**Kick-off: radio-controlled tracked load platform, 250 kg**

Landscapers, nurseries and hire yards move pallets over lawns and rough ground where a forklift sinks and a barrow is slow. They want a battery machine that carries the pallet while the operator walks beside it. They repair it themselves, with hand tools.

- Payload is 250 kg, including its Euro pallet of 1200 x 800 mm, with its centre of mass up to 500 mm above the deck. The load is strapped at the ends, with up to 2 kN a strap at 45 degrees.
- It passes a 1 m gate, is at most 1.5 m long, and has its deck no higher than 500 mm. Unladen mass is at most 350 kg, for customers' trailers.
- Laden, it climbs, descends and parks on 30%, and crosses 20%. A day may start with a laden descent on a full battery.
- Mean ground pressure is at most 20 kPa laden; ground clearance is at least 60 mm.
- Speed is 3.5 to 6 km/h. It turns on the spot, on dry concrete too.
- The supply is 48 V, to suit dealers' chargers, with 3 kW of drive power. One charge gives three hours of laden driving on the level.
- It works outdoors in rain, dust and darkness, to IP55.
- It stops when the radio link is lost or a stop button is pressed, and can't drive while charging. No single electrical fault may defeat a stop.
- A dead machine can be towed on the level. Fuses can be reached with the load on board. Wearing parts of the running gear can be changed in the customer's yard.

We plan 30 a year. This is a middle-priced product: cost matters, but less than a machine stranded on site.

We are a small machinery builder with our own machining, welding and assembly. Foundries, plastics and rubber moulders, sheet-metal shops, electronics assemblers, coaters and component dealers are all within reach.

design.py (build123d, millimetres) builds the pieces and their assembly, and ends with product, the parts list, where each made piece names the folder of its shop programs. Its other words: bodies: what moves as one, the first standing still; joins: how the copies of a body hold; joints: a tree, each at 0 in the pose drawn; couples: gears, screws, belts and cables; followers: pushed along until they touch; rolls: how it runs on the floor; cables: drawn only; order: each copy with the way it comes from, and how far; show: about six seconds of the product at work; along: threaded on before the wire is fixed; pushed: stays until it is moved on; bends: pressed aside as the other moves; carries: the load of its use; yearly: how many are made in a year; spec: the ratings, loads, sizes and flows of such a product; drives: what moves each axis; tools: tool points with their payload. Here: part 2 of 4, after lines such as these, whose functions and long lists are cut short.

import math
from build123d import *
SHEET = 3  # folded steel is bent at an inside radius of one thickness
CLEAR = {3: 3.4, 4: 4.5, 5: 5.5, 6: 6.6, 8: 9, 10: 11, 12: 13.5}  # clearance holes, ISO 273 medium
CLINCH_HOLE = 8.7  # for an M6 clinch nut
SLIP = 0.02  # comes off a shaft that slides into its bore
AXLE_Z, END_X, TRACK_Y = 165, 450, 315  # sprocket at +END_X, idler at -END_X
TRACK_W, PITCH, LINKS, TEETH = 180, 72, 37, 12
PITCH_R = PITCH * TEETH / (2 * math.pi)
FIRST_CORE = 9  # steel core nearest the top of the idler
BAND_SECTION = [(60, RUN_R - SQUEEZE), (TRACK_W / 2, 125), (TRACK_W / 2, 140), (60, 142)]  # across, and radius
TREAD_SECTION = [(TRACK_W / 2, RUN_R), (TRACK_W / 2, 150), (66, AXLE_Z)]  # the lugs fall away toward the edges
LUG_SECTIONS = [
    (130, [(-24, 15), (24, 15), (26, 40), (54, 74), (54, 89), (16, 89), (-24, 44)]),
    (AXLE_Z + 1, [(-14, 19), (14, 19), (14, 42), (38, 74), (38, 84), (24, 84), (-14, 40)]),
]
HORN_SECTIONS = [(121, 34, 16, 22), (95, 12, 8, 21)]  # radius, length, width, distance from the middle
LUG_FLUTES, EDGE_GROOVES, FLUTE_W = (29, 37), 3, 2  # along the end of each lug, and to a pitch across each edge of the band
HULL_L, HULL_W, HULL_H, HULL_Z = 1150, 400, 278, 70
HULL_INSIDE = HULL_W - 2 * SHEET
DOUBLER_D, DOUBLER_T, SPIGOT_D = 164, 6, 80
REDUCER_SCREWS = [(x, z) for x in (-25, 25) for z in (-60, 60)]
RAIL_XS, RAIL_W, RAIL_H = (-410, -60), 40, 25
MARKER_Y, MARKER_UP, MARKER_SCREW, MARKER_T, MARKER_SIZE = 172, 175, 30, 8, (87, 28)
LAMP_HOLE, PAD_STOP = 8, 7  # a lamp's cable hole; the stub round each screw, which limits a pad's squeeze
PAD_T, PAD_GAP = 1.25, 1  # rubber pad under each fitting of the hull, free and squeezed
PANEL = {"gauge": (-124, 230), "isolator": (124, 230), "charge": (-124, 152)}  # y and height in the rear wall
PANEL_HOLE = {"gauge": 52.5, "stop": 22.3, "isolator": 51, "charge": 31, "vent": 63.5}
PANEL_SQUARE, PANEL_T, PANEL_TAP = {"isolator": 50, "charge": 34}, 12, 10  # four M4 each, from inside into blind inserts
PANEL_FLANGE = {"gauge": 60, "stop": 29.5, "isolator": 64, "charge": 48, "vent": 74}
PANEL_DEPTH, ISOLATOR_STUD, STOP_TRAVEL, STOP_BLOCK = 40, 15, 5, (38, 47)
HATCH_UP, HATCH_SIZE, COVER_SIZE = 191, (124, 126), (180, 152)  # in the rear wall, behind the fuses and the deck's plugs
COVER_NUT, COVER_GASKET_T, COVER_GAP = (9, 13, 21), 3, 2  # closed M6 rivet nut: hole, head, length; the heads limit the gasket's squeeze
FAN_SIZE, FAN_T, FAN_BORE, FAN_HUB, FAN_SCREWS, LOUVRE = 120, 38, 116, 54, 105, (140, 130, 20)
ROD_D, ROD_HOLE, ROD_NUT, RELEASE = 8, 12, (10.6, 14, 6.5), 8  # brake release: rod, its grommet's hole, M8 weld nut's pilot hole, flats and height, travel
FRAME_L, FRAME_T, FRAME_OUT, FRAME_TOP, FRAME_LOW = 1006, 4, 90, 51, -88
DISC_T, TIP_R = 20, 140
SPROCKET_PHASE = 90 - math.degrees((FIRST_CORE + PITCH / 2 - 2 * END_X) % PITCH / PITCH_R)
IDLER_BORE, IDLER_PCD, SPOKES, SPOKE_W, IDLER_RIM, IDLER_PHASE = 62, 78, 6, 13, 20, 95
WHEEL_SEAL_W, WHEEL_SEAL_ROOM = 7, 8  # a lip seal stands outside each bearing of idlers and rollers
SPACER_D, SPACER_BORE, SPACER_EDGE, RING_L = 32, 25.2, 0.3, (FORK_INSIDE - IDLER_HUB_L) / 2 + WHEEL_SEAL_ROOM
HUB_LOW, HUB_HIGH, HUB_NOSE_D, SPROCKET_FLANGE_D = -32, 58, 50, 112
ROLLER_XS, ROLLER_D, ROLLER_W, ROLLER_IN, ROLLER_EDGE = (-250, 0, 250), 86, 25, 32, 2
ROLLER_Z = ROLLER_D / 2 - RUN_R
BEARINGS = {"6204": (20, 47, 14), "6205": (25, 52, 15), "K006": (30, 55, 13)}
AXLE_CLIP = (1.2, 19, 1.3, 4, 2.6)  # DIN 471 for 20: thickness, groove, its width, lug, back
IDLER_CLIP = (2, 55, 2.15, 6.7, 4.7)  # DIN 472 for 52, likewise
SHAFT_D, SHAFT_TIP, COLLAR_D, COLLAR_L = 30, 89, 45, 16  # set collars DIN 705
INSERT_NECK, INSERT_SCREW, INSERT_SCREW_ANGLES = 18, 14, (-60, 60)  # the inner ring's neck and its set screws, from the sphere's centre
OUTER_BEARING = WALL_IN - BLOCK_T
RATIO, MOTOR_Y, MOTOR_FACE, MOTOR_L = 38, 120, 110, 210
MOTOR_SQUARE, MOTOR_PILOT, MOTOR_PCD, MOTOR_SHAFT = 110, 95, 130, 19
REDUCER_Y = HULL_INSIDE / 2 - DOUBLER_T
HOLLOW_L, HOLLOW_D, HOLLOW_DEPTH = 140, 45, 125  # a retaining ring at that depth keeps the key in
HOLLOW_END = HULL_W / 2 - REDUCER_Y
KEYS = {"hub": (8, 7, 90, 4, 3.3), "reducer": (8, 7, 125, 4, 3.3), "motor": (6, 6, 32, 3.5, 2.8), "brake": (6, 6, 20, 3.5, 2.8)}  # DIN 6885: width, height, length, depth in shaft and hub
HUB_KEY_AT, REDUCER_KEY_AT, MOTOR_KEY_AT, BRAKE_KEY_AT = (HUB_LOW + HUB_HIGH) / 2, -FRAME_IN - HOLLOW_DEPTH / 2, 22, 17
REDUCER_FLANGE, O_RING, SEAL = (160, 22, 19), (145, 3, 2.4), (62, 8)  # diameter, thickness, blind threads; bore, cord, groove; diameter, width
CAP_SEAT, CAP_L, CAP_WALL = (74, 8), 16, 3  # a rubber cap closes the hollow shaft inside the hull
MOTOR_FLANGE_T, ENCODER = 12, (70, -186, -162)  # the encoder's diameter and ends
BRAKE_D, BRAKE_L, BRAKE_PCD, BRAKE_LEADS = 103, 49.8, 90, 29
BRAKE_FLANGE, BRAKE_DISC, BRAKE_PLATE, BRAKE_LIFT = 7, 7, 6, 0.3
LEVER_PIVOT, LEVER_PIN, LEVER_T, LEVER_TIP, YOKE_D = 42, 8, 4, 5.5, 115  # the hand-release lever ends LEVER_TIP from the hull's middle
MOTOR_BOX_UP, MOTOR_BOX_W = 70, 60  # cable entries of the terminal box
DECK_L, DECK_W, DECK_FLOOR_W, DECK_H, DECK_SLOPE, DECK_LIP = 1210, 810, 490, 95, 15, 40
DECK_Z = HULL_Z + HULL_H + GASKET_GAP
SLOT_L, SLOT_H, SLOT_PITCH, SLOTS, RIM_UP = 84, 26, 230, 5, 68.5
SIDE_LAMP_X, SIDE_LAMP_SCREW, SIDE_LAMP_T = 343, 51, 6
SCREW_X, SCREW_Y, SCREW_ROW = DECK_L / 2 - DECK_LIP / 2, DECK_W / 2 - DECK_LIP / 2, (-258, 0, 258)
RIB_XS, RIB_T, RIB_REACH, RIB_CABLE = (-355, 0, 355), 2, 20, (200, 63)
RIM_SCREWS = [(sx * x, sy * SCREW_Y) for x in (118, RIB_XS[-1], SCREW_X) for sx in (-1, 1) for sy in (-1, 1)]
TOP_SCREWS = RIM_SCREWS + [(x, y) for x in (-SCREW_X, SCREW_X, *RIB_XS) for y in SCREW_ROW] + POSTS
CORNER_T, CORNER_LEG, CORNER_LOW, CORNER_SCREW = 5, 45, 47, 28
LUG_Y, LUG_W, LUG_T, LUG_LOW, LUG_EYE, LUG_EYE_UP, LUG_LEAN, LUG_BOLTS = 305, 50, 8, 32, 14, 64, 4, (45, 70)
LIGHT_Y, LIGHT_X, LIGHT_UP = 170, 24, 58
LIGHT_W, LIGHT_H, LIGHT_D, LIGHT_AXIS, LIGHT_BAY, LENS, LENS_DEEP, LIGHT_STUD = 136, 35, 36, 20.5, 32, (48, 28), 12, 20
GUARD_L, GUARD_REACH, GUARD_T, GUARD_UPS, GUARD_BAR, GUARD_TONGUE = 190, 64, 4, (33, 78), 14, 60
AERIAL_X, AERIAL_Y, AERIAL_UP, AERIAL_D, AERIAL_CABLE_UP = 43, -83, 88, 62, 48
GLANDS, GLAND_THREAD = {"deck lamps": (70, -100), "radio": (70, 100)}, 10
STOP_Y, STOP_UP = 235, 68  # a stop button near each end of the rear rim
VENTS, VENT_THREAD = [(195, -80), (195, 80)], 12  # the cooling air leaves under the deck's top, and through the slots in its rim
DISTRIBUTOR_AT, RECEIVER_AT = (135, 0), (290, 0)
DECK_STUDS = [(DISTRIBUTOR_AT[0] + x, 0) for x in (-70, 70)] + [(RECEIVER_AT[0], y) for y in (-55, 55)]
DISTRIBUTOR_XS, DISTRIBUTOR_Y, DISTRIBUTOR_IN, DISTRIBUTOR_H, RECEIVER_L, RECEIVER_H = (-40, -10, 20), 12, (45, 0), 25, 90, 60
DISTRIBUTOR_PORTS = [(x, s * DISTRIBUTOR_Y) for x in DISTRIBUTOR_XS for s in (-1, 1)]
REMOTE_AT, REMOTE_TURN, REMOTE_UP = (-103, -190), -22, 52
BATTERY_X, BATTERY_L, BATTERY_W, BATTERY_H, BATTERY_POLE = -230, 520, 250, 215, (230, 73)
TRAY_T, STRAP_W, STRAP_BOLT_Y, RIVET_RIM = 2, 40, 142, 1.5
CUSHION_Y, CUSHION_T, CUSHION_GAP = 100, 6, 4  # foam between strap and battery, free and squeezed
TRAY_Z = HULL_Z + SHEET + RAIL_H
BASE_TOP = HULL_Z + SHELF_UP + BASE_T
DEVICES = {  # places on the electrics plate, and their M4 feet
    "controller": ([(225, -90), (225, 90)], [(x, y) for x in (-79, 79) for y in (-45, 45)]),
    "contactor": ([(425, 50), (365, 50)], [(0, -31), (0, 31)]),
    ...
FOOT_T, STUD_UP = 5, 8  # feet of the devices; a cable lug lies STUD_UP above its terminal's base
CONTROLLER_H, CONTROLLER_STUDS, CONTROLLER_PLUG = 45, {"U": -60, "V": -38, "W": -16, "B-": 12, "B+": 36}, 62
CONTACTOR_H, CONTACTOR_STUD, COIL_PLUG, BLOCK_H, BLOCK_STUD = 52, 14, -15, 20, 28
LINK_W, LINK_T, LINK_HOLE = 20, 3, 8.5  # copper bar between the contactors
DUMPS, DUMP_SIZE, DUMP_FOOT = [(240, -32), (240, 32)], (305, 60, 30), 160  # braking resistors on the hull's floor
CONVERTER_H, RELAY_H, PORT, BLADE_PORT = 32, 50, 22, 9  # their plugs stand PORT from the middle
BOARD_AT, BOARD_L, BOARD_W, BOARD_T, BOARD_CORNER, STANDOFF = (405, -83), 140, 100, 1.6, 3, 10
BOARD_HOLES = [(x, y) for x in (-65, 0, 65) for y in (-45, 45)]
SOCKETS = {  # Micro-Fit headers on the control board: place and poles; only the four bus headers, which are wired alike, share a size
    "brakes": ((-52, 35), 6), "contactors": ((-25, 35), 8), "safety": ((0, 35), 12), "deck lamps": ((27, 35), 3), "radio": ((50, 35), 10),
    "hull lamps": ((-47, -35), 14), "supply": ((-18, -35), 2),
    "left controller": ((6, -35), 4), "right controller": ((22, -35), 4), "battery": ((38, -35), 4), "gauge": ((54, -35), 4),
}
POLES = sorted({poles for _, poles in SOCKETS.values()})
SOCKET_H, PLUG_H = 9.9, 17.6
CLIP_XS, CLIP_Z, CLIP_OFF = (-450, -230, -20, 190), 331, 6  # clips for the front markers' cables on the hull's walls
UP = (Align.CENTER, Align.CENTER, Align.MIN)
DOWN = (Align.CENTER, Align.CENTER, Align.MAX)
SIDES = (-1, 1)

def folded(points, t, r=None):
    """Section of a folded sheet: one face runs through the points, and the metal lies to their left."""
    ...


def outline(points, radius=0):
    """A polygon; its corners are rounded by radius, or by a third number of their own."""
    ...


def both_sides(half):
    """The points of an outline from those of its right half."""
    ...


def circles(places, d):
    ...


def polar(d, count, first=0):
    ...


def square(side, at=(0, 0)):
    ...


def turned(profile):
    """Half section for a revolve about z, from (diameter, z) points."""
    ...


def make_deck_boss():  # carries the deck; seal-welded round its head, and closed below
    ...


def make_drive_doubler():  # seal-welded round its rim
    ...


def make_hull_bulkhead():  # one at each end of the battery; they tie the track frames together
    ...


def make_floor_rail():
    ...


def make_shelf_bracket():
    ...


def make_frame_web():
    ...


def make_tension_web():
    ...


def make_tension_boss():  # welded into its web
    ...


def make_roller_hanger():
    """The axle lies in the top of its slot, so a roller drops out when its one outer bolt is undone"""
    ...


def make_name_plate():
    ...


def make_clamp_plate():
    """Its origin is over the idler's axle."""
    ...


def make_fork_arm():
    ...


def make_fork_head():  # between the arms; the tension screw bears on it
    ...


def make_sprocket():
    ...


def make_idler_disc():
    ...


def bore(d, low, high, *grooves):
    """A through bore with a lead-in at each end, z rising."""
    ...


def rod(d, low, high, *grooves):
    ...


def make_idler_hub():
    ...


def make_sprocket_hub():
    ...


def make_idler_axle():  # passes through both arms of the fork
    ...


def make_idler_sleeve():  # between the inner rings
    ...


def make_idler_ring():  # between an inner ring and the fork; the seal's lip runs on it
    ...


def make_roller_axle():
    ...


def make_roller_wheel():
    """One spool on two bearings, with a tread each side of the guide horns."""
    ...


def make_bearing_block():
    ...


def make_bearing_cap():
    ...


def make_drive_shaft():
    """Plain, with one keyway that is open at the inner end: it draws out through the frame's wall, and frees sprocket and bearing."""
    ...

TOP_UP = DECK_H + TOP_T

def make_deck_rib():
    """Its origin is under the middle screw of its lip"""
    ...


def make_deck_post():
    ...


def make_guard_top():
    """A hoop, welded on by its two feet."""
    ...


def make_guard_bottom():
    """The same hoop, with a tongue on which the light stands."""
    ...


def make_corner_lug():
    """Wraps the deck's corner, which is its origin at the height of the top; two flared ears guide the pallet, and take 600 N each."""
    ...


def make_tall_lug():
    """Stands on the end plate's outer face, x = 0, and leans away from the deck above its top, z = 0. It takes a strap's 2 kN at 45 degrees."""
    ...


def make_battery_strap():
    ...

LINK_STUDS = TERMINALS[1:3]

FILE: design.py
def make_contactor_link():
    """Its origin is on the first contactor's output stud."""
    pitch = LINK_STUDS[0][0] - LINK_STUDS[1][0]
    with BuildPart() as link:
        with BuildSketch():
            with Locations((-pitch / 2, 0)):
                SlotCenterToCenter(pitch, LINK_W)
            add(circles([(0, 0), (-pitch, 0)], LINK_HOLE), mode=Mode.SUBTRACT)
        extrude(amount=LINK_T)
    return link.part


def make_control_board():
    with BuildPart() as board:
        with BuildSketch():
            RectangleRounded(BOARD_L, BOARD_W, BOARD_CORNER)
            add(circles(BOARD_HOLES, 3.2), mode=Mode.SUBTRACT)
        extrude(amount=BOARD_T)
    return board.part


# ---------------------------------------------------------------- bought: fasteners, bearings and seals

FLANGE_HEADS = {6: (10, 6.6, 14.2, 1.1), 8: (13, 8.1, 18, 1.2), 10: (15, 9.2, 22.3, 1.5), 12: (16, 11.5, 26.6, 1.8)}  # DIN 6921: flats, height, flange, its edge
BUTTON_HEADS = {6: (10.5, 3.3, 4), 8: (14, 4.4, 5), 10: (17.5, 5.5, 6)}  # ISO 7380: diameter, height, key
CAP_HEADS = {4: (7, 3), 5: (8.5, 4), 8: (13, 6)}  # ISO 4762: diameter, key
PAN_HEADS = {3: (5.6, 2.4), 4: (8, 3.1)}  # ISO 7045
LOCK_NUTS = {4: (7, 3.2, 5), 5: (8, 4.7, 6.2), 8: (13, 6.8, 9.2), 10: (16, 8.4, 11.4)}  # ISO 10511: flats, hexagon, height
FLANGE_NUT, THIN_NUT_T, KNOB = (13, 8, 17.9, 1.2), 4, (40, 26, 14, 13, 14)  # M8: DIN 6923 flats, height, flange, edge; ISO 4035; DIN 6336 star, height, hub, its length, thread
RIVET_NUT = (10.9, 16, 16.5, 8)  # M8: body, head, length under it, thread
INNER_RINGS = {"6204": 28.6, "6205": 33.6, "K006": 38}


def tube(d, bore_d, low, high):
    with BuildPart() as ring:
        with BuildSketch(Plane.XY.offset(low)):
            Circle(d / 2)
            if bore_d:
                Circle(bore_d / 2, mode=Mode.SUBTRACT)
        extrude(amount=high - low)
    return ring.part


def hexagon(flats, low, high, bore_d=0):
    with BuildPart() as prism:
        with BuildSketch(Plane.XY.offset(low)):
            RegularPolygon(flats / 2, 6, major_radius=False)
        extrude(amount=high - low)
        revolve(turned([(bore_d, low), (1.2 * flats, low), (1.2 * flats, high - 0.08 * flats), (0.95 * flats, high), (bore_d, high)]), Axis.Z, mode=Mode.INTERSECT)
    return prism.part


def shank(d, length):
    """Profile points from the tip up to the head."""
    return [(0, -length), (d - 0.8, -length), (d, 0.4 - length), (d, 0)]


def make_flange_bolt(d, length):
    flats, height, flange, edge = FLANGE_HEADS[d]
    with BuildPart() as bolt:
        revolve(turned([*shank(d, length), (flange, 0), (flange, edge), (0.9 * flats, edge + 0.22 * (flange - flats)), (0, edge)]), Axis.Z)
        add(hexagon(flats, 0, height))
    return bolt.part


def make_hex_bolt(d, length, flats, height):
    with BuildPart() as bolt:
        revolve(turned([*shank(d, length), (0, 0)]), Axis.Z)
        add(hexagon(flats, 0, height))
    return bolt.part


def domed(d, length, head, height):
    with BuildPart() as screw:
        with BuildSketch(Plane.XZ):
            with BuildLine():
                Polyline((0.27 * head, height), (0, height), *[(a / 2, z) for a, z in shank(d, length)], (head / 2, 0), (head / 2, 0.15 * height))
                RadiusArc((head / 2, 0.15 * height), (0.27 * head, height), -0.6 * head)
            make_face()
        revolve(axis=Axis.Z)
    return screw.part


def make_button_screw(d, length):
    head, height, key = BUTTON_HEADS[d]
    with BuildPart() as screw:
        add(domed(d, length, head, height))
        with BuildSketch(Plane.XY.offset(height)):
            RegularPolygon(key / 2, 6, major_radius=False)
        extrude(amount=-0.6 * height, mode=Mode.SUBTRACT)
    return screw.part


def make_pan_screw(d, length):
    head, height = PAN_HEADS[d]
    with BuildPart() as screw:
        add(domed(d, length, head, height))
        with BuildSketch(Plane.XY.offset(height)):
            with PolarLocations(0, 2, angular_range=180):
                Rectangle(0.5 * head, 0.12 * head)
        extrude(amount=-0.6 * height, mode=Mode.SUBTRACT)
    return screw.part


def make_cap_screw(d, length):
    head, key = CAP_HEADS[d]
    with BuildPart() as screw:
        revolve(turned([*shank(d, length), (head, 0), (head, 0.9 * d), (head - 0.2 * d, d), (0, d)]), Axis.Z)
        with BuildSketch(Plane.XY.offset(d)):
            RegularPolygon(key / 2, 6, major_radius=False)
        extrude(amount=-0.55 * d, mode=Mode.SUBTRACT)
    return screw.part


def make_lock_nut(d):
    flats, body, height = LOCK_NUTS[d]
    with BuildPart() as nut:
        add(hexagon(flats, 0, body, d))
        add(tube(0.92 * flats, d, body, height))
    return nut.part


def make_weld_nut():  # DIN 929 M8
    with BuildPart() as nut:
        add(hexagon(ROD_NUT[1], 0, ROD_NUT[2], ROD_D))
        add(tube(ROD_NUT[0] - 0.1, ROD_D, -0.9, 0))
    return nut.part


def make_flange_nut():
    flats, height, flange, edge = FLANGE_NUT
    with BuildPart() as nut:
        revolve(turned([(ROD_D, 0), (flange, 0), (flange, edge), (0.9 * flats, 2 * edge), (ROD_D, 2 * edge)]), Axis.Z)
        add(hexagon(flats, 0, height, ROD_D))
    return nut.part


def make_star_knob():
    d, height, hub, hub_length, depth = KNOB
    with BuildPart() as knob:
        with BuildSketch(Plane.XY.offset(hub_length)) as star:
            Circle(d / 2)
            add(circles(polar(1.1 * d, 7), 0.3 * d), mode=Mode.SUBTRACT)
            fillet(star.vertices(), 2)
        extrude(amount=height - hub_length)
        add(tube(hub, 0, 0, hub_length))
        add(tube(ROD_D, 0, 0, depth), mode=Mode.SUBTRACT)
    return knob.part


def make_set_screw(d, length):
    with BuildPart() as screw:
        revolve(turned([(0, -length), (d - 1.2, -length), (d, 0.6 - length), (d, 0), (0, 0)]), Axis.Z)
        with BuildSketch():
            RegularPolygon(d / 4, 6, major_radius=False)
        extrude(amount=-0.39 * d, mode=Mode.SUBTRACT)
    return screw.part


def make_set_collar():
    with BuildPart() as collar:
        revolve(turned(rod(COLLAR_D, -COLLAR_L / 2, COLLAR_L / 2) + bore(SHAFT_D, -COLLAR_L / 2, COLLAR_L / 2)[::-1]), Axis.Z)
        extrude(Plane.YZ * circles([(0, 0)], 8), amount=COLLAR_D, mode=Mode.SUBTRACT)
    return collar.part


def make_clinch_nut():
    with BuildPart() as nut:
        add(tube(11, 6, 0, 4))
        add(tube(CLINCH_HOLE, 6, -0.9, 0))
    return nut.part


def make_cover_nut():
    hole, head, length = COVER_NUT
    with BuildPart() as nut:
        revolve(turned([(0, -length), (hole - 0.9, -length), (hole - 0.1, 0.4 - length), (hole - 0.1, 0), (head, 0), (head, COVER_GAP), (7.2, COVER_GAP), (7.2, -6), (6, -6), (6, 3 - length), (0, 3 - length)]), Axis.Z)
    return nut.part


def make_rivet_nut():
    d, rim, (body, head, length, thread) = 8, RIVET_RIM, RIVET_NUT
    with BuildPart() as nut:
        revolve(turned([(d, -length), (body - 0.8, -length), (body, 0.4 - length), (body, 0), (head, 0), (head, rim), (d + 1, rim), (d + 1, thread - length), (d, thread - length)]), Axis.Z)
    return nut.part


def make_standoff():
    with BuildPart() as standoff:
        add(hexagon(5.5, 0, STANDOFF))
        add(tube(3, 0, -6, 0))
        add(tube(3, 0, STANDOFF - 6, STANDOFF), mode=Mode.SUBTRACT)
    return standoff.part


def make_axle_clip():
    t, seat, _, lug, back = AXLE_CLIP
    with BuildPart() as clip:
        with BuildSketch():
            with Locations((0, 0.2 * back)):
                Circle(seat / 2 + 0.8 * back)
            Rectangle(12, seat, align=(Align.CENTER, Align.MAX))
            Circle(seat / 2 + lug, mode=Mode.INTERSECT)
            Circle(seat / 2, mode=Mode.SUBTRACT)
            Rectangle(4, seat, align=(Align.CENTER, Align.MAX), mode=Mode.SUBTRACT)
            add(circles([(s * 4, -math.sqrt((seat / 2 + lug - 2) ** 2 - 16)) for s in SIDES], 2), mode=Mode.SUBTRACT)
        extrude(amount=t)
    return clip.part


def make_idler_clip():
    t, seat, _, lug, back = IDLER_CLIP
    with BuildPart() as clip:
        with BuildSketch():
            Circle(seat)
            with Locations((0, -0.2 * back)):
                Circle(seat / 2 - 0.8 * back, mode=Mode.SUBTRACT)
            with Locations((0, -seat / 2)):
                Rectangle(18, 2 * lug)
            Circle(seat / 2, mode=Mode.INTERSECT)
            Rectangle(7.5, seat, align=(Align.CENTER, Align.MAX), mode=Mode.SUBTRACT)
            add(circles([(s * 6.4, lug - seat / 2 - 2.5) for s in SIDES], 2.5), mode=Mode.SUBTRACT)
        extrude(amount=t)
    return clip.part


def make_key(name):
    """Lies on the floor of its keyway, x = 0, along z."""
    width, height, length = KEYS[name][:3]
    with BuildPart() as key:
        with BuildSketch(Plane.YZ):
            SlotOverall(length, width, rotation=90)
        extrude(amount=height)
        chamfer(key.edges().filter_by(Plane.YZ), 0.3)
    return key.part


def make_inner_ring(size):
    return tube(INNER_RINGS[size], BEARINGS[size][0], 0, BEARINGS[size][2])


def make_outer_ring(size):
    _, d, width = BEARINGS[size]
    with BuildPart() as ring:
        add(tube(d, INNER_RINGS[size] + 0.6, 0, width))
        chamfer(ring.edges().filter_by(GeomType.CIRCLE).sort_by(SortBy.RADIUS)[-2:], 0.3)
    return ring.part


def make_insert_inner():
    """The sphere's centre is at z = 0; the neck, with two set screws, points to -z."""
    with BuildPart() as ring:
        add(tube(INNER_RINGS["K006"], SHAFT_D, -INSERT_NECK, BEARINGS["K006"][2] / 2))
        for angle in INSERT_SCREW_ANGLES:
            extrude(Plane.YZ.rotated((0, 0, angle)) * circles([(0, -INSERT_SCREW)], 5), amount=SHAFT_D, mode=Mode.SUBTRACT)
    return ring.part


def make_insert_outer():
    _, d, width = BEARINGS["K006"]
    with BuildPart() as ring:
        Sphere(d / 2)
        add(tube(d + 1, INNER_RINGS["K006"] + 0.6, -width / 2, width / 2), mode=Mode.INTERSECT)
    return ring.part


def make_o_ring():
    with BuildPart() as ring:
        Torus((O_RING[0] + O_RING[1]) / 2, O_RING[1] / 2)
    return ring.part


def make_shaft_seal(shaft, seat, width):
    d, outside = shaft - 1, seat + 0.3  # lip and rim as they are before fitting
    with BuildPart() as seal:
        revolve(turned([(d + 3.5, 0), (outside, 0), (outside, width), (outside - 4, width), (outside - 4, 2.2), (d + 5, 2.2), (d + 5, width - 0.5), (d + 3.5, width - 0.5), (d, width - 2.2), (d + 3.5, 2.2)]), Axis.Z)
    return seal.part


def make_grommet(hole, bore_d, flange, t):
    with BuildPart() as grommet:
        revolve(turned([(bore_d, 2), (flange - 1.5, 2), (flange, 0), (hole, 0), (hole, -t), (flange, -t), (flange - 1.5, -t - 2), (bore_d, -t - 2)]), Axis.Z)
    return grommet.part


def make_gland():
    with BuildPart() as gland:
        end = PAD_GAP - GLAND_THREAD
        revolve(turned([(10.8, end), (16, end), (16, 7), (18.2, 7), (18.2, 17), (12.4, 23), (10.8, 23)]), Axis.Z)
        add([hexagon(19, PAD_GAP, 5.5, 10.8), hexagon(19, 6.5, 15, 10.8)])
    return gland.part


def make_cushion():
    with BuildPart() as cushion:
        Box(STRAP_W, STRAP_W, CUSHION_T, align=UP)
    return cushion.part


# ---------------------------------------------------------------- bought: rubber track


def station(s):
    """Place at s along the track's pitch line, from the top of the idler rearward; z points out of the loop."""
    s %= LINKS * PITCH
    for way in (1, -1):
        if s <= 2 * END_X:
            return Location((way * (s - END_X), 0, 0), (0, 90 - 90 * way, 0))
        s -= 2 * END_X
        if s <= math.pi * PITCH_R or way < 0:
            return Location((way * END_X, 0, 0), (0, 90 - 90 * way + math.degrees(s / PITCH_R), 0))
        s -= math.pi * PITCH_R


def loop(half_section):
    section = outline(both_sides(half_section))
    with BuildPart() as band:
        extrude(Plane.YZ.offset(-END_X) * section, amount=2 * END_X, dir=(1, 0, 0))
        revolve(Plane.YZ.offset(END_X) * section, Axis((END_X, 0, 0), (0, 1, 0)), 180)
        add(band.part.rotate(Axis.Y, 180))
    return band.part


def make_track():
    """Endless band with chevron lugs outside, two rows of guide horns inside and a window for each sprocket tooth."""
    with BuildPart() as lug:
        loft([Plane.XY.offset(r) * outline(points) for r, points in LUG_SECTIONS], ruled=True)
        with Locations(*[(x, TRACK_W / 2, BAND_SECTION[-1][1]) for x in LUG_FLUTES]):
            Box(FLUTE_W, 10, 20, align=UP, mode=Mode.SUBTRACT)
        mirror(about=Plane.XZ)
    with BuildPart() as horn:
        for r, length, width, y in HORN_SECTIONS:
            with BuildSketch(Plane.XY.offset(r)):
                with Locations((0, y)):
                    Rectangle(length, width)
        loft(ruled=True)
        mirror(about=Plane.XZ)
    with BuildPart() as window:
        extrude(Plane.XZ * outline(both_sides([(19, 110), (23, 150)])), amount=DISC_T / 2 + 3, both=True)
    with BuildPart() as edge_grooves:
        with Locations((0, 0, PITCH_R)):
            with GridLocations(0, TRACK_W, 1, 2):
                Box(FLUTE_W, 2, 30)
    cores = [FIRST_CORE + k * PITCH for k in range(LINKS)]
    lugs = Compound([station(s) * p for s in cores for p in lug.part.solids()]) & loop(TREAD_SECTION)
    grooves = [station(s + k * PITCH / EDGE_GROOVES) * p for s in cores for k in range(EDGE_GROOVES) for p in edge_grooves.part.solids()]
    band = loop(BAND_SECTION).cut(*[station(s + PITCH / 2) * window.part for s in cores], *grooves)
    return band.fuse(*lugs.solids(), *[station(s) * p for s in cores for p in horn.part.solids()])


# ---------------------------------------------------------------- bought: reducer, motor and brake

INPUT_Z = MOTOR_Y - REDUCER_Y  # the reducer's z runs outward from its flange
INPUT_PLANE = Plane((-MOTOR_FACE, 0, INPUT_Z), (0, 0, 1), (1, 0, 0))
CASE_LOW = HOLLOW_END - HOLLOW_L + 5
MOTOR_SCREWS = polar(MOTOR_PCD, 4, 45)
BRAKE_SCREWS = polar(BRAKE_PCD, 3, 90)
OUTPUT_PROFILE = [(HOLLOW_D, HOLLOW_END - HOLLOW_L), (HOLLOW_D, -108), (55, -108), (55, INPUT_Z + 17), (104, INPUT_Z + 17), (104, INPUT_Z + 33), (55, INPUT_Z + 33), (55, -24), (HOLLOW_D, -24), (HOLLOW_D, HOLLOW_END)]
INPUT_PROFILE = [(32, 5), (32, 30), (40, 30), (40, 40), (32, 40), (32, 80)]
ROTOR_PROFILE = [(MOTOR_SHAFT, -MOTOR_L - 32), (MOTOR_SHAFT, 20 - MOTOR_L), (25, 20 - MOTOR_L), (25, -150), (60, -150), (60, -35), (25, -35), (25, 0), (MOTOR_SHAFT, 0), (MOTOR_SHAFT, 42)]
SEAL_FACES = (HOLLOW_END - 1, CASE_LOW)


def room_for(profile, play=0.1):
    """The room in which a turned part of a bought unit runs."""
    with BuildPart() as room:
        for (d, low), (_, high) in zip(profile[::2], profile[1::2]):
            add(tube(d + play, 0, low - play, high + play))
    return room.part


def solid_of(profile):
    with BuildPart() as part:
        revolve(turned([(0, profile[0][1]), *profile, (0, profile[-1][1])]), Axis.Z)
    return part.part


def keyed_bore(d, key, low, high):
    with BuildPart() as room:
        with BuildSketch(Plane.XY.offset(low)):
            Circle(d / 2)
            Rectangle(d / 2 + KEYS[key][4], KEYS[key][0], align=(Align.MIN, Align.CENTER))
        extrude(amount=high - low)
    return room.part


def keyway(key, d, z):
    """Floor of a closed keyway on the +x side of a shaft along z."""
    with BuildSketch(Plane.YZ.offset(d / 2 - key[3])) as floor:
        with Locations((0, z)):
            SlotOverall(key[2], key[0], rotation=90)
    return floor.sketch


def make_reducer_housing():
    with BuildPart() as housing:
        with BuildSketch(Plane.XY.offset(CASE_LOW)):
            RectangleRounded(140, 124, 30)
        extrude(amount=-CASE_LOW - REDUCER_FLANGE[1])
        add(tube(REDUCER_FLANGE[0], 0, -REDUCER_FLANGE[1], 0))
        add([tube(SPIGOT_D, 0, 0, SEAL_FACES[0]), tube(CAP_SEAT[0], SEAL[0], CASE_LOW - CAP_SEAT[1], CASE_LOW)])
        add(INPUT_PLANE * tube(96, 0, 0, 45))
        with BuildSketch(INPUT_PLANE):
            RectangleRounded(MOTOR_SQUARE, MOTOR_SQUARE, 8)
            add(circles(MOTOR_SCREWS, 8), mode=Mode.SUBTRACT)
        extrude(amount=14)
        add([room_for(OUTPUT_PROFILE), INPUT_PLANE * room_for(INPUT_PROFILE), INPUT_PLANE * tube(MOTOR_PILOT, 0, 0, 5)], mode=Mode.SUBTRACT)
        add([tube(SEAL[0], 0, SEAL_FACES[0] - SEAL[1], SEAL_FACES[0]), tube(SEAL[0], 0, CASE_LOW, CASE_LOW + SEAL[1])], mode=Mode.SUBTRACT)
        add(tube(O_RING[0] + 8, O_RING[0], -O_RING[2], 0), mode=Mode.SUBTRACT)
        extrude(circles(REDUCER_SCREWS, 10), amount=-REDUCER_FLANGE[2], mode=Mode.SUBTRACT)
    return housing.part


def make_reducer_cap():
    inside = CAP_SEAT[0] - 1  # before it is stretched on
    with BuildPart() as cap:
        add(tube(inside + 2 * CAP_WALL, 0, CASE_LOW - CAP_L, CASE_LOW))
        add(tube(inside, 0, CASE_LOW - CAP_L + CAP_WALL, CASE_LOW), mode=Mode.SUBTRACT)
    return cap.part


def make_reducer_output():
    with BuildPart() as output:
        add(solid_of(OUTPUT_PROFILE))
        add([keyed_bore(SHAFT_D, "reducer", HOLLOW_END - HOLLOW_DEPTH, HOLLOW_END), tube(SHAFT_D - 6, 0, HOLLOW_END - HOLLOW_L, 0)], mode=Mode.SUBTRACT)
    return output.part


def make_reducer_input():
    with BuildPart() as pinion:
        add(solid_of(INPUT_PROFILE))
        add(keyed_bore(MOTOR_SHAFT, "motor", 0, 44), mode=Mode.SUBTRACT)
    return pinion.part


def make_motor_stator():
    """Its flange is at z = 0 and its terminal box toward +y."""
    with BuildPart() as stator:
        with BuildSketch():
            RectangleRounded(MOTOR_SQUARE, MOTOR_SQUARE, 8)
            add(circles(MOTOR_SCREWS, CLEAR[8]), mode=Mode.SUBTRACT)
        extrude(amount=-MOTOR_FLANGE_T)
        with BuildSketch(Plane.XY.offset(-MOTOR_FLANGE_T)):
            Rectangle(MOTOR_SQUARE, MOTOR_SQUARE)
            with GridLocations(MOTOR_SQUARE, MOTOR_SQUARE, 2, 2):
                RectangleRounded(36, 36, 8, mode=Mode.SUBTRACT)
        extrude(amount=MOTOR_FLANGE_T - MOTOR_L)
        add(tube(MOTOR_PILOT, 0, 0, 3))
        with BuildSketch(Plane.XZ.offset(-MOTOR_SQUARE / 2)):
            with Locations((0, -125)):
                RectangleRounded(MOTOR_BOX_W, 130, 5)
        extrude(amount=-30)
        add([room_for(ROTOR_PROFILE), tube(26, 0, 0, 3), tube(ENCODER[0], 0, *ENCODER[1:])], mode=Mode.SUBTRACT)
        extrude(Plane.XY.offset(-MOTOR_L) * circles([(x, -y) for x, y in BRAKE_SCREWS], 5), amount=13, mode=Mode.SUBTRACT)
    return stator.part


def make_motor_rotor():
    with BuildPart() as rotor:
        add(solid_of(ROTOR_PROFILE))
        for key, z in (("motor", MOTOR_KEY_AT), ("brake", -MOTOR_L - BRAKE_KEY_AT)):
            extrude(keyway(KEYS[key], MOTOR_SHAFT, z), amount=KEYS[key][1], mode=Mode.SUBTRACT)
    return rotor.part


def make_encoder():
    return tube(ENCODER[0], 26, *ENCODER[1:])


def brake_posts(d, low, high):
    return [Pos(x, y) * tube(d, 0, low, high) for x, y in BRAKE_SCREWS]


def make_brake_body():
    """Bolts to the motor at z = 0; its leads leave at -y."""
    coil = BRAKE_FLANGE + BRAKE_DISC + BRAKE_LIFT + BRAKE_PLATE
    with BuildPart() as body:
        add([tube(BRAKE_D, 31, 0, BRAKE_FLANGE), tube(BRAKE_D, 31, coil, BRAKE_L), *brake_posts(9, 0, coil + 1)])
        chamfer(body.edges().group_by(Axis.Z)[-1], 1)
        add(brake_posts(5.3, 0, BRAKE_L), mode=Mode.SUBTRACT)
        with Locations(Location((0, 2 - BRAKE_D / 2, BRAKE_LEADS), (90, 0, 0))):
            Cylinder(3.5, 10, align=UP)
        for s in SIDES:  # the lever's pivots
            extrude(Plane.XZ.offset(s * (BRAKE_D / 2 - 1)) * circles([(0, LEVER_PIVOT)], LEVER_PIN), amount=s * (YOKE_D - BRAKE_D + 2) / 2)
    return body.part


def make_brake_lever():
    """A yoke round the brake, whose stem points to +x; 60 N at its tip lift the plate, and the brake's springs return it."""
    with BuildPart() as lever:
        add(tube(YOKE_D, BRAKE_D + 4, LEVER_PIVOT - 7, LEVER_PIVOT + 7))
        with Locations((-LEVER_PIN, 0, LEVER_PIVOT)):
            Box(YOKE_D, 2 * YOKE_D, 20, align=(Align.MAX, Align.CENTER, Align.CENTER), mode=Mode.SUBTRACT)
        stem = [(YOKE_D / 2 - 2, -10), (MOTOR_Y - LEVER_TIP, -10, 2), (MOTOR_Y - LEVER_TIP, 10, 2), (YOKE_D / 2 - 2, 10)]
        extrude(Plane.XY.offset(LEVER_PIVOT) * outline(stem), amount=LEVER_T / 2, both=True)
        extrude(Plane.XZ * circles([(0, LEVER_PIVOT)], LEVER_PIN + 0.1), amount=YOKE_D, both=True, mode=Mode.SUBTRACT)
    return lever.part


def make_brake_plate():
    low = BRAKE_FLANGE + BRAKE_DISC + BRAKE_LIFT
    with BuildPart() as plate:
        add(tube(BRAKE_D - 1, 31, low, low + BRAKE_PLATE))
        add(brake_posts(9.4, low, low + BRAKE_PLATE), mode=Mode.SUBTRACT)
    return plate.part


def make_brake_rotor():
    low = BRAKE_FLANGE + BRAKE_LIFT / 2
    with BuildPart() as rotor:
        add([tube(79, 0, low, low + BRAKE_DISC), tube(30, 0, low, low + 20)])
        add(keyed_bore(MOTOR_SHAFT, "brake", 0, BRAKE_L), mode=Mode.SUBTRACT)
    return rotor.part


# ---------------------------------------------------------------- bought: lamps and aerial


def make_work_light():
    """Stands on its bracket's stud and shines toward -x."""
    with BuildPart() as body:
        with Locations((LIGHT_D / 2 - LIGHT_X, 0, LIGHT_AXIS)):
            Box(LIGHT_D, LIGHT_W, LIGHT_H)
        fillet(body.edges(), 4)
        with BuildSketch(Plane.YZ.offset(-LIGHT_X)):
            with Locations((-LIGHT_BAY, LIGHT_AXIS), (LIGHT_BAY, LIGHT_AXIS)):
                RectangleRounded(*LENS, 3)
        extrude(amount=LENS_DEEP, mode=Mode.SUBTRACT)
        with Locations((LIGHT_D - LIGHT_X, 0, LIGHT_AXIS)):  # cooling fins
            with GridLocations(0, 10, 1, 12):
                Box(14, 4, LIGHT_H, mode=Mode.SUBTRACT)
        add(tube(13, 0, 0, 10), mode=Mode.SUBTRACT)
    return body.part


def make_work_light_lens():
    with BuildPart() as lens:
        with BuildSketch():
            RectangleRounded(*LENS, 3)
        extrude(amount=2)
        with Locations((0, 0, 2)):
            with GridLocations(LENS[0] / 3, LENS[1] / 2, 3, 2):
                Sphere(7, arc_size1=35, align=UP)
    return lens.part


def make_work_light_bracket():
    half, t = LIGHT_W / 2, LIGHT_AXIS - LIGHT_H / 2
    with BuildPart() as bracket:
        extrude(Plane.YZ * folded([(-half - t, LIGHT_AXIS + 9), (-half - t, 0), (half + t, 0), (half + t, LIGHT_AXIS + 9)], t, 1), amount=9, both=True)
        add([tube(12, 0, 0, 10), tube(5, 0, -LIGHT_STUD, 0)])
        for s in SIDES:  # pivot screws
            with Locations(Location((0, s * (half + t), LIGHT_AXIS), (-90 * s, 0, 0))):
                Cylinder(4.5, 3, align=UP)
                add(hexagon(4, 1, 4), mode=Mode.SUBTRACT)
    return bracket.part


def lamp_base(size, t):
    with BuildPart() as base:
        with BuildSketch():
            SlotOverall(*size)
        extrude(amount=t)
        fillet(base.edges().group_by(Axis.Z)[-1], 1.5)
    return base.part


def lamp_lens(size, low, leds):
    with BuildPart() as lens:
        with BuildSketch(Plane.XY.offset(low)):
            SlotOverall(*size)
        extrude(amount=3.5)
        fillet(lens.edges().group_by(Axis.Z)[-1], 2.5)
        with Locations((0, 0, low + 3.5)):
            with GridLocations((size[0] - size[1]) / (leds - 1), 0, leds, 1):
                Sphere(6, arc_size1=45, align=UP)
    return lens.part


def make_side_lamp():
    with BuildPart() as lamp:
        add(lamp_base((114, 29), SIDE_LAMP_T))
        extrude(circles([(s * SIDE_LAMP_SCREW, 0) for s in SIDES], CLEAR[4]), amount=SIDE_LAMP_T, mode=Mode.SUBTRACT)
    return lamp.part


def cable_boot(d):
    """Lines the hole behind a lamp, and grips its cable."""
    return tube(LAMP_HOLE, d, -SHEET - 2, 0)


def make_side_lamp_lens():
    return lamp_lens((92, 24), SIDE_LAMP_T, 6)


def make_marker_lamp():
    with BuildPart() as lamp:
        add(Pos(0, 0, PAD_GAP) * lamp_base(MARKER_SIZE, MARKER_T - PAD_GAP))
        extrude(circles([(s * MARKER_SCREW, 0) for s in SIDES], PAD_STOP), amount=PAD_GAP)
        extrude(circles([(s * MARKER_SCREW, 0) for s in SIDES], 3), amount=MARKER_T - 1.5, mode=Mode.SUBTRACT)
    return lamp.part


def make_marker_pad():
    with BuildPart() as pad:
        with BuildSketch(Plane.XY.offset(PAD_GAP)):
            SlotOverall(*MARKER_SIZE)
            Circle(2, mode=Mode.SUBTRACT)
            add(circles([(s * MARKER_SCREW, 0) for s in SIDES], PAD_STOP + 0.5), mode=Mode.SUBTRACT)
        extrude(amount=-PAD_T)
        add(cable_boot(4))
    return pad.part


def make_marker_lens():
    return lamp_lens((68, 19), MARKER_T, 6)


def make_aerial():
    with BuildPart() as aerial:
        revolve(Plane.XZ * outline([(0, -14), (8, -14), (8, 0), (AERIAL_D / 2, 0), (AERIAL_D / 2, 4, 2), (20, 29, 7), (0, 29)]), Axis.Z)
    return aerial.part


# ---------------------------------------------------------------- bought: radio transmitter; x is to its right, y up, z out of its panel

STICKS, STICK_D, STATUS_LAMP, BELT_SLOT = ((-38, 0), (38, 0)), 52, (0, 20), (73, -39, 20)  # the slot's place and slant
SWITCHES, REMOTE_STOP, CONSOLE_UP = [(x, 54) for x in (-43, -21.5, 0, 21.5)], (50, 54), 14


def remote_face(inset):
    with BuildSketch() as face:
        SlotOverall(172 - 2 * inset, 76 - 2 * inset)
        with Locations((2, 44)):
            RectangleRounded(132 - 2 * inset, 60 - 2 * inset, 10)
    return face.sketch


def make_remote_housing():
    with BuildPart() as housing:
        extrude(Plane.XY.offset(-6) * remote_face(0), amount=-56)
        fillet(housing.edges().group_by(Axis.Z)[0], 8)
        with BuildSketch(Plane.XY.offset(-2)):
            with Locations((-48, 10 - REMOTE_UP), (48, 10 - REMOTE_UP)):
                RectangleRounded(16, 20, 5)
        extrude(amount=-52)
        extrude(Plane.XY.offset(-6) * remote_face(0), amount=6, mode=Mode.SUBTRACT)
    return housing.part


def make_remote_panel():
    with BuildPart() as panel:
        extrude(remote_face(0), amount=-6)
        fillet(panel.edges().group_by(Axis.Z)[-1], 2)
        with BuildSketch():
            with Locations((2, 55)):
                RectangleRounded(128, 34, 8)
        extrude(amount=CONSOLE_UP)
        extrude(circles([p for stick in STICKS for p in square(42, stick)], 6), amount=2)
        with Locations(STATUS_LAMP):
            Cylinder(4.5, 2, align=UP)
        with Locations((*STATUS_LAMP, 2)):
            Sphere(3, arc_size1=0, align=UP)
    return panel.part


def make_remote_guard():
    """A hoop in front of the controls, on a hood above the switches and a strut each side."""
    outer = [(42, 85, 60), (82, 72, 45), (114, 40, 45), (114, -8, 45), (88, -44, 40), (52, -51, 30), (20, -41, 30)]
    inner = [(62, 76, 6), (68, 52, 6), (97, 34, 25), (97, -6, 30), (74, -34, 30), (48, -42, 25), (20, -34, 30)]
    with BuildPart() as guard:
        extrude(Plane.XY.offset(30) * (outline(both_sides(outer)) - outline(both_sides(inner))), amount=12, dir=(0, 0, 1))
        chamfer(guard.faces().sort_by(Axis.Z)[-1].outer_wire().edges(), 2)
        with BuildSketch(Plane.XY.offset(30)):
            for s in SIDES:
                with Locations((s * BELT_SLOT[0], BELT_SLOT[1])):
                    SlotOverall(22, 4, rotation=s * BELT_SLOT[2])
        extrude(amount=12, mode=Mode.SUBTRACT)
        extrude(Plane.XY.offset(-20) * outline(both_sides([(58, 74), (56, 80), (40, 84)])), amount=52)
        for s in SIDES:
            for x, y, z in ((72, 40, -20), (90, 48, 31)):
                with BuildSketch(Plane.XY.offset(z)):
                    with Locations((s * x, y)):
                        RectangleRounded(12, 12, 3)
            loft()
        add([make_remote_housing(), make_remote_panel()], mode=Mode.SUBTRACT)
    return guard.part

def make_joystick():
    """Bellows and grip."""
    with BuildPart() as stick:
        steps = [(STICK_D / 2, 0), (STICK_D / 2, 4, 2), (19, 5), (19, 11, 2.5), (14, 12), (14, 18, 2.5), (9, 19), (10, 38, 8), (0, 38)]
        revolve(Plane.XZ * outline([(0, 0), *steps]), Axis.Z)
    return stick.part


def make_switch_boot():
    with BuildPart() as boot:
        add(hexagon(17, 0, 5))
        revolve(Plane.XZ * outline([(0, 0), (7, 0), (7, 7), (4, 19, 3.5), (0, 19)]), Axis.Z)
    return boot.part


def make_remote_stop():
    with BuildPart() as button:
        revolve(Plane.XZ * outline([(0, 0), (10, 0), (10, 8), (15, 8), (15, 20, 5), (0, 20)]), Axis.Z)
    return button.part


def make_remote_belt():
    with BuildPart() as belt:
        with BuildSketch(Plane.XZ.offset(REMOTE_UP)):
            add(outline([(-146, 12, 8), (-112, -20, 8), (-146, -48, 7), (-70, -58, 10), (-70, -8, 6), (-62, -1), (84, -1, 3), (84, 14, 6), (-90, 18, 60)]))
            offset(amount=-2, mode=Mode.SUBTRACT)
        extrude(amount=-48)
        side = [(-150, -REMOTE_UP), (-60, -REMOTE_UP), (-55, 5 - REMOTE_UP), (60, 5 - REMOTE_UP), (90, -REMOTE_UP), (90, -38.5), (-55, -38.5), (-108, -6), (-150, -34)]
        extrude(outline(side), amount=80, both=True, mode=Mode.INTERSECT)
        add([make_remote_housing(), make_remote_panel()], mode=Mode.SUBTRACT)
    return belt.part


# ---------------------------------------------------------------- bought: electrics


def device(feet, size, studs=(), plugs=(), corner=4, screw=4):
    """A case on a foot plate, with terminal studs and plug sockets on top."""
    with BuildPart() as case:
        with BuildSketch():
            RectangleRounded(max(size[0], 2 * max(x for x, _ in feet) + 12), max(size[1], 2 * max(y for _, y in feet) + 12), 3)
            add(circles(feet, CLEAR[screw]), mode=Mode.SUBTRACT)
        extrude(amount=FOOT_T)
        with BuildSketch():
            RectangleRounded(*size[:2], corner)
        extrude(amount=size[2])
        fillet(case.edges().group_by(Axis.Z)[-1], 1.5)
        with Locations((0, 0, size[2])):
            for x, y in studs:
                with Locations((x, y)):
                    add([tube(8, 0, 0, STUD_UP + 6), hexagon(13, 0, STUD_UP - 2)])
            for x, y, length, width in plugs:
                with Locations((x, y)):
                    Box(length, width, STUD_UP, align=UP)
    return case.part


def make_controller():
    return device(DEVICES["controller"][1], (146, 110, CONTROLLER_H), [(x, 0) for x in CONTROLLER_STUDS.values()], [(CONTROLLER_PLUG, 0, 14, 12), *[(CONTROLLER_PLUG, s * PORT, 14, 26) for s in SIDES]])


def make_contactor():
    return device(DEVICES["contactor"][1], (46, 46, CONTACTOR_H), [(s * CONTACTOR_STUD, 0) for s in SIDES], [(0, COIL_PLUG, 10, 8)], 18)


def make_fuse():
    """The middle stud is the input, with a fuse to each side."""
    return device(DEVICES["fuse"][1], (24, 76, BLOCK_H), [(0, k * BLOCK_STUD) for k in (-1, 0, 1)], [(0, s * BLOCK_STUD / 2, 20, 10) for s in SIDES])


def make_blade_fuse():
    return device(DEVICES["blade"][1], (18, 32, BLOCK_H), plugs=[(0, s * BLADE_PORT, 8, 6) for s in SIDES])


def make_minus_block():
    return device(DEVICES["minus"][1], (24, 76, BLOCK_H), [(0, k * BLOCK_STUD) for k in (-1, 0, 1)])


def make_converter():
    return device(DEVICES["converter"][1], (80, 60, CONVERTER_H), plugs=[(s * PORT, 0, 12, 20) for s in SIDES])


def make_safety_relay():
    return device(DEVICES["relay"][1], (45, 70, RELAY_H), plugs=[(0, s * PORT, 34, 10) for s in SIDES])


def make_resistor():
    return device(DEVICES["resistor"][1], (2 * PORT + 10, 16, BLOCK_H), plugs=[(s * PORT, 0, 4, 6) for s in SIDES])


def make_brake_resistor():
    return device([(s * DUMP_FOOT, 0) for s in SIDES], DUMP_SIZE, screw=5)


def make_fan():
    """Draws air in at z = 0 and blows it toward -z."""
    with BuildPart() as fan:
        with BuildSketch():
            RectangleRounded(FAN_SIZE, FAN_SIZE, 6)
            Circle(FAN_BORE / 2, mode=Mode.SUBTRACT)
            add(circles(square(FAN_SCREWS), CLEAR[4]), mode=Mode.SUBTRACT)
        extrude(amount=-FAN_T)
        with BuildSketch(Plane.XY.offset(-FAN_T)):  # struts
            with PolarLocations(0, 2, angular_range=180):
                Rectangle(FAN_BORE + 1, 5)
        extrude(amount=4)
        add(tube(FAN_HUB, 0, -FAN_T, -3))
        with PolarLocations(40, 5):  # blades
            with Locations((0, 0, -18)):
                Box(32, 34, 1.5, rotation=(40, 0, 0))
        add(tube(FAN_BORE, FAN_BORE - 3, 4 - FAN_T, 0), mode=Mode.SUBTRACT)
    return fan.part


def make_fan_louvre():
    """Its slats shed water, and its filter mat lies in the round pocket behind them."""
    depth = LOUVRE[2]
    with BuildPart() as louvre:
        with BuildSketch():
            RectangleRounded(*LOUVRE[:2], 6)
        extrude(amount=depth)
        add(tube(FAN_BORE, 0, 0, depth / 2), mode=Mode.SUBTRACT)
        with BuildSketch(Plane.YZ):
            with GridLocations(15, 0, 7, 1):
                add(outline([(-1, depth / 2), (11, depth / 2), (1, depth), (-11, depth)]))
        extrude(amount=46, both=True, mode=Mode.SUBTRACT)
        extrude(circles(square(FAN_SCREWS), 4), amount=PANEL_TAP + 2, mode=Mode.SUBTRACT)
    return louvre.part


def make_distributor():
    return device([(x - DISTRIBUTOR_AT[0], y) for x, y in DECK_STUDS[:2]], (120, 50, DISTRIBUTOR_H), plugs=[(x, y, 12, 12) for x, y in [*DISTRIBUTOR_PORTS, DISTRIBUTOR_IN]], screw=5)


def make_receiver():
    return device([(x - RECEIVER_AT[0], y) for x, y in DECK_STUDS[2:]], (RECEIVER_L, RECEIVER_L, RECEIVER_H), screw=5)


def make_battery():
    with BuildPart() as battery:
        Box(BATTERY_L, BATTERY_W, BATTERY_H, align=UP)
        fillet(battery.edges(), 4)
        with Locations((BATTERY_POLE[0], 0, BATTERY_H)):
            Box(14, 20, STUD_UP, align=UP)  # data socket
            with GridLocations(0, 2 * BATTERY_POLE[1], 1, 2):
                add([tube(8, 0, 0, STUD_UP + 6), hexagon(17, 0, STUD_UP - 3)])
        with BuildSketch(Plane.XY.offset(BATTERY_H)):  # recessed grips
            with GridLocations(200, 0, 2, 1):
                RectangleRounded(36, 120, 8)
        extrude(amount=-25, mode=Mode.SUBTRACT)
    return battery.part


def pin_field(poles):
    """Length and width that the pins take at a pitch of 3; an odd number of them stands in one row."""
    return (3 * poles, 3) if poles % 2 else (1.5 * poles, 6)


def make_socket(poles):
    length, width = pin_field(poles)
    with BuildPart() as socket:
        Box(length + 3.65, width + 1.4, SOCKET_H, align=UP)
        with Locations((0, 0, 2)):
            Box(length + 0.9, width - 0.4, SOCKET_H, align=UP, mode=Mode.SUBTRACT)
    return socket.part


def make_plug(poles):
    length, width = pin_field(poles)
    with BuildPart() as plug:
        with Locations((0, 0, 2)):
            Box(length + 0.85, width - 0.5, SOCKET_H, align=UP)
        with Locations((0, 0, SOCKET_H)):
            Box(length + 0.85, width + 2.3, PLUG_H - SOCKET_H, align=UP)
        with Locations((0, width / 2 + 1.6, SOCKET_H - 4)):  # latch, which also keys it
            Box(3, 1.8, 9, align=UP)
    return plug.part


def make_cable_clip():
    with BuildPart() as clip:
        Box(19, 19, 2, align=UP)
        with BuildSketch(Plane.YZ):
            with Locations((0, CLIP_OFF)):
                RectangleRounded(8, 9, 2)
                Circle(2.2, mode=Mode.SUBTRACT)
        extrude(amount=4, both=True)
    return clip.part


def panel_flange(name):
    """Round under a nut, or square with four screws."""
    size = PANEL_FLANGE[name]
    with BuildSketch() as flange:
        if name in PANEL_SQUARE:
            RectangleRounded(size, size, 5)
        else:
            Circle(size / 2)
    return flange.sketch


def panel_stops(name):
    """What bears on the wall when the pad is squeezed."""
    return circles(square(PANEL_SQUARE[name]), PAD_STOP) if name in PANEL_SQUARE else circles([(0, 0)], PANEL_HOLE[name] + 2)


def panel_unit(name, t, body, depth):
    """Seats on its pad; the wall's face is z = 0."""
    with BuildPart() as unit:
        extrude(Plane.XY.offset(PAD_GAP) * panel_flange(name), amount=t - PAD_GAP)
        fillet(unit.edges().group_by(Axis.Z)[-1], 2)
        extrude(panel_stops(name), amount=PAD_GAP)
        add(tube(body, 0, -depth, PAD_GAP))
        if name in PANEL_SQUARE:
            extrude(circles(square(PANEL_SQUARE[name]), 4), amount=PANEL_TAP, mode=Mode.SUBTRACT)
    return unit.part


def make_panel_pad(name):
    with BuildPart() as pad:
        with BuildSketch(Plane.XY.offset(PAD_GAP)):
            add(panel_flange(name))
            Circle(PANEL_HOLE[name] / 2, mode=Mode.SUBTRACT)
            add(panel_stops(name), mode=Mode.SUBTRACT)
        extrude(amount=-PAD_T)
    return pad.part


def make_isolator():
    with BuildPart() as isolator:
        add(panel_unit("isolator", PANEL_T, 50, PANEL_DEPTH))
        extrude(Plane.XY.offset(-PANEL_DEPTH) * circles([(0, s * ISOLATOR_STUD) for s in SIDES], 8), amount=-15)
        add([tube(12.1, 0, -15, PANEL_T), tube(18.2, 0, -15.1, -11.9)], mode=Mode.SUBTRACT)
    return isolator.part


def make_isolator_knob():
    with BuildPart() as knob:
        add([tube(18, 0, -15, -12), tube(12, 0, -15, PANEL_T + 1), tube(44, 0, PANEL_T + 0.1, PANEL_T + 8)])
        with BuildSketch(Plane.XY.offset(PANEL_T + 8)):
            SlotOverall(42, 12, rotation=90)
        extrude(amount=14)
        fillet(knob.edges().group_by(Axis.Z)[-1], 3)
    return knob.part


def make_charge_socket():
    with BuildPart() as socket:
        add(panel_unit("charge", PANEL_T, 30, PANEL_DEPTH))
        add(tube(34, 0, PANEL_T, PANEL_T + 15))  # its cap
        fillet(socket.edges().group_by(Axis.Z)[-1], 3)
    return socket.part


def make_gauge():
    return panel_unit("gauge", 6, 52, PANEL_DEPTH)


def make_vent():
    """An upstand with a gauze, under a hood on four ribs."""
    with BuildPart() as vent:
        add([panel_unit("vent", 6, 63, VENT_THREAD), tube(63, 0, 0, 18)])
        with Locations((0, 0, 16)):
            with PolarLocations(0, 2, angular_range=180):
                Box(63, 3, 16, align=UP)
        add(tube(55, 0, -VENT_THREAD, 31), mode=Mode.SUBTRACT)
        add([tube(90, 0, 31, 34), tube(90, 85, 12, 31)])
        fillet(vent.edges().group_by(Axis.Z)[-1], 2)
    return vent.part


def make_stop_body():
    with BuildPart() as body:
        add(panel_unit("stop", 11, 22, 13))
        add(tube(18.3, 0, 10 - STOP_TRAVEL, 11), mode=Mode.SUBTRACT)
    return body.part


def make_stop_head():
    with BuildPart() as head:
        revolve(Plane.XZ * outline([(0, 10), (9, 10), (9, 20), (20, 20, 1.5), (20, 39, 9), (0, 39)]), Axis.Z)
    return head.part


def make_stop_contacts():
    with BuildPart() as contacts:
        with Locations((0, 0, -13)):
            Box(29.5, 29.5, 6, align=DOWN)
            Box(20, STOP_BLOCK[0], STOP_BLOCK[1] - 13, align=DOWN)
    return contacts.part


# ---------------------------------------------------------------- places

FLIP = Rot(180, 0, 0)
HULL_TOP, FLOOR_Z, DECK_TOP = HULL_Z + HULL_H, HULL_Z + SHEET, DECK_Z + TOP_UP
WALL_Y, FRAME_Y = HULL_INSIDE / 2, TRACK_Y + FRAME_OUT
MOTOR_X, BOARD_Z = END_X - MOTOR_FACE, BASE_TOP + STANDOFF
BOARD_TOP, BATTERY_TOP = BOARD_Z + BOARD_T, TRAY_Z + TRAY_T + BATTERY_H
LIGHT_Z = DECK_Z + GUARD_UPS[0] + GUARD_T
CORNERS = (180, 270, 0, 90)  # front left, rear left, rear right, front right
RIB_TURNS = [(x, 180 if x < 0 else 0) for x in RIB_XS]
STRAP_BOLTS = [(x, s * STRAP_BOLT_Y) for x in RAIL_XS for s in SIDES]
REMOTE = Location((*REMOTE_AT, DECK_TOP + REMOTE_UP), (0, 0, REMOTE_TURN)) * Rot(90, 0, 0)


def beside(s, x, y, up=0, turn=0):
    """On side s, y from the middle and up from the axles; z points outward, and x is turned upward by turn."""
    return Location((x, s * y, AXLE_Z + up), (-90 * s, 0, 0)) * Rot(0, 0, -s * turn)


def across(s, x, t):
    """A plate of thickness t across a track frame, from x rearward."""
    return Plane((x + (1 + s) * t / 2, s * TRACK_Y, AXLE_Z), (0, -s, 0), (-s, 0, 0)).location


def facing(sx, x, y, z):
    """On a wall that faces the front or the rear; y is up."""
    return Plane((sx * x, y, z), (0, sx, 0), (sx, 0, 0)).location


def on_sprocket(s, z=0):
    return beside(s, END_X, TRACK_Y + z, turn=SPROCKET_PHASE)


def on_idler(s, z=0):
    return beside(s, -END_X, TRACK_Y + z, turn=IDLER_PHASE)


def on_reducer(s, z=0):
    return beside(s, END_X, REDUCER_Y + z)


def on_motor(s):
    return facing(1, MOTOR_X, s * MOTOR_Y, AXLE_Z)


def on_brake(s):
    return on_motor(s) * Pos(0, 0, -MOTOR_L) * FLIP


def on_panel(name, z=0):
    return facing(1, HULL_L / 2 + z, PANEL[name][0], HULL_Z + PANEL[name][1])


def on_hatch(z=0):
    return facing(1, HULL_L / 2 + z, 0, HULL_Z + HATCH_UP)


def on_rod(x):
    return facing(1, x, 0, AXLE_Z)


def on_stop(s, z=0):
    return facing(1, DECK_L / 2 + z, s * STOP_Y, DECK_Z + STOP_UP)


def set_screw_at(place, length):
    """Along the place's x, with its tip on the drive shaft."""
    return place * Location(((SHAFT_D - SLIP) / 2 + length, 0, 0), (0, 90, 0))


def on_key(name, d, z):
    return Pos(d / 2 - KEYS[name][3], 0, z)


def on_corner(turn):
    x, y = (DECK_L / 2, DECK_W / 2) if turn % 180 == 0 else (DECK_W / 2, DECK_L / 2)
    return Rot(0, 0, turn) * Pos(x, y, DECK_TOP)


ROLLERS = [beside(s, x, TRACK_Y, ROLLER_Z) for s in SIDES for x in ROLLER_XS]
ROLLER_ENDS = [axis * way for axis in ROLLERS for way in (Pos(), FLIP)]
COLLARS = [beside(s, END_X, y) for s in SIDES for y in (HULL_W / 2 + COLLAR_L / 2, TRACK_Y + HUB_LOW - COLLAR_L / 2)]
INSERTS = [beside(s, END_X, TRACK_Y + OUTER_BEARING, turn=-90) for s in SIDES]
MARKERS = [facing(sx, HULL_L / 2, s * MARKER_Y, HULL_Z + MARKER_UP) * Rot(0, 0, 90) for s in SIDES for sx in SIDES]
SIDE_LAMPS = [beside(s, sx * SIDE_LAMP_X, DECK_W / 2, DECK_Z + RIM_UP - AXLE_Z) for s in SIDES for sx in SIDES]
LIGHTS = [Pos(-DECK_L / 2 - LIGHT_X, s * LIGHT_Y, LIGHT_Z) for s in SIDES]
CORNER_SCREWS = [
    on_corner(turn) * Pos(0, 0, RIM_UP - TOP_UP) * face
    for turn in CORNERS
    for face in (Location((CORNER_T, -CORNER_SCREW, 0), (0, 90, 0)), Location((-CORNER_SCREW, CORNER_T, 0), (-90, 0, 0)))
]
LUG_SCREWS = [facing(sx, DECK_L / 2 + LUG_T, s * LUG_Y, DECK_Z + z) for sx in SIDES for s in SIDES for z in LUG_BOLTS]
CLINCHES = [(x, y, SHEET if (x, y) in RIM_SCREWS or abs(x) == SCREW_X else RIB_T) for x, y in TOP_SCREWS]
SOCKET_PLACES = {name: (BOARD_AT[0] + x, BOARD_AT[1] + y) for name, ((x, y), _) in SOCKETS.items()}


def sockets(poles):
    return [Pos(*SOCKET_PLACES[name], BOARD_TOP) for name, (_, n) in SOCKETS.items() if n == poles]


def on_plate(name):
    return [Pos(x, y, BASE_TOP) for x, y in DEVICES[name][0]]


if __name__ == "__main__":
    doubler, rail, bracket, web, tension_web = make_drive_doubler(), make_floor_rail(), make_shelf_bracket(), make_frame_web(), make_tension_web()
    name_plate, clamp_plate, fork_arm, fork_head, track = make_name_plate(), make_clamp_plate(), make_fork_arm(), make_fork_head(), make_track()
    sprocket, sprocket_hub, shaft, block, block_cap = make_sprocket(), make_sprocket_hub(), make_drive_shaft(), make_bearing_block(), make_bearing_cap()
    idler_disc, idler_hub, idler_axle, idler_sleeve, idler_ring = make_idler_disc(), make_idler_hub(), make_idler_axle(), make_idler_sleeve(), make_idler_ring()
    roller_axle, roller_wheel, bulkhead = make_roller_axle(), make_roller_wheel(), make_hull_bulkhead()
    rib, post, guard_top, guard_bottom, corner_lug, tall_lug = make_deck_rib(), make_deck_post(), make_guard_top(), make_guard_bottom(), make_corner_lug(), make_tall_lug()
    strap, controller, contactor = make_battery_strap(), make_controller(), make_contactor()
    inner = {size: make_inner_ring(size) for size in ("6204", "6205")}
    outer = {size: make_outer_ring(size) for size in inner}
    insert_inner, insert_outer, collar, axle_clip, idler_clip = make_insert_inner(), make_insert_outer(), make_set_collar(), make_axle_clip(), make_idler_clip()
    roller_seal, idler_seal = make_shaft_seal(*BEARINGS["6204"][:2], WHEEL_SEAL_W), make_shaft_seal(SPACER_D, BEARINGS["6205"][1], WHEEL_SEAL_W)
    set_screw = {d: make_set_screw(d, d) for d in (5, 8)}
    key = {name: make_key(name) for name in KEYS}
    socket = {poles: make_socket(poles) for poles in POLES}
    plug = {poles: make_plug(poles) for poles in socket}
    bolt = {size: make_flange_bolt(*size) for size in ((6, 12), (6, 16), (8, 25), (10, 20), (10, 25), (12, 25))}
    button = {size: make_button_screw(*size) for size in ((6, 12), (6, 20), (8, 30), (10, 25), (10, 30))}
    cap = {size: make_cap_screw(*size) for size in ((4, 12), (4, 50), (5, 60), (8, 25))}
    pan = {size: make_pan_screw(*size) for size in ((3, 6), (3, 8), (4, 16))}
    lock_nut = {d: make_lock_nut(d) for d in LOCK_NUTS}
    deck_boss, tension_boss, hanger, reducer_cap, cushion = make_deck_boss(), make_tension_boss(), make_roller_hanger(), make_reducer_cap(), make_cushion()
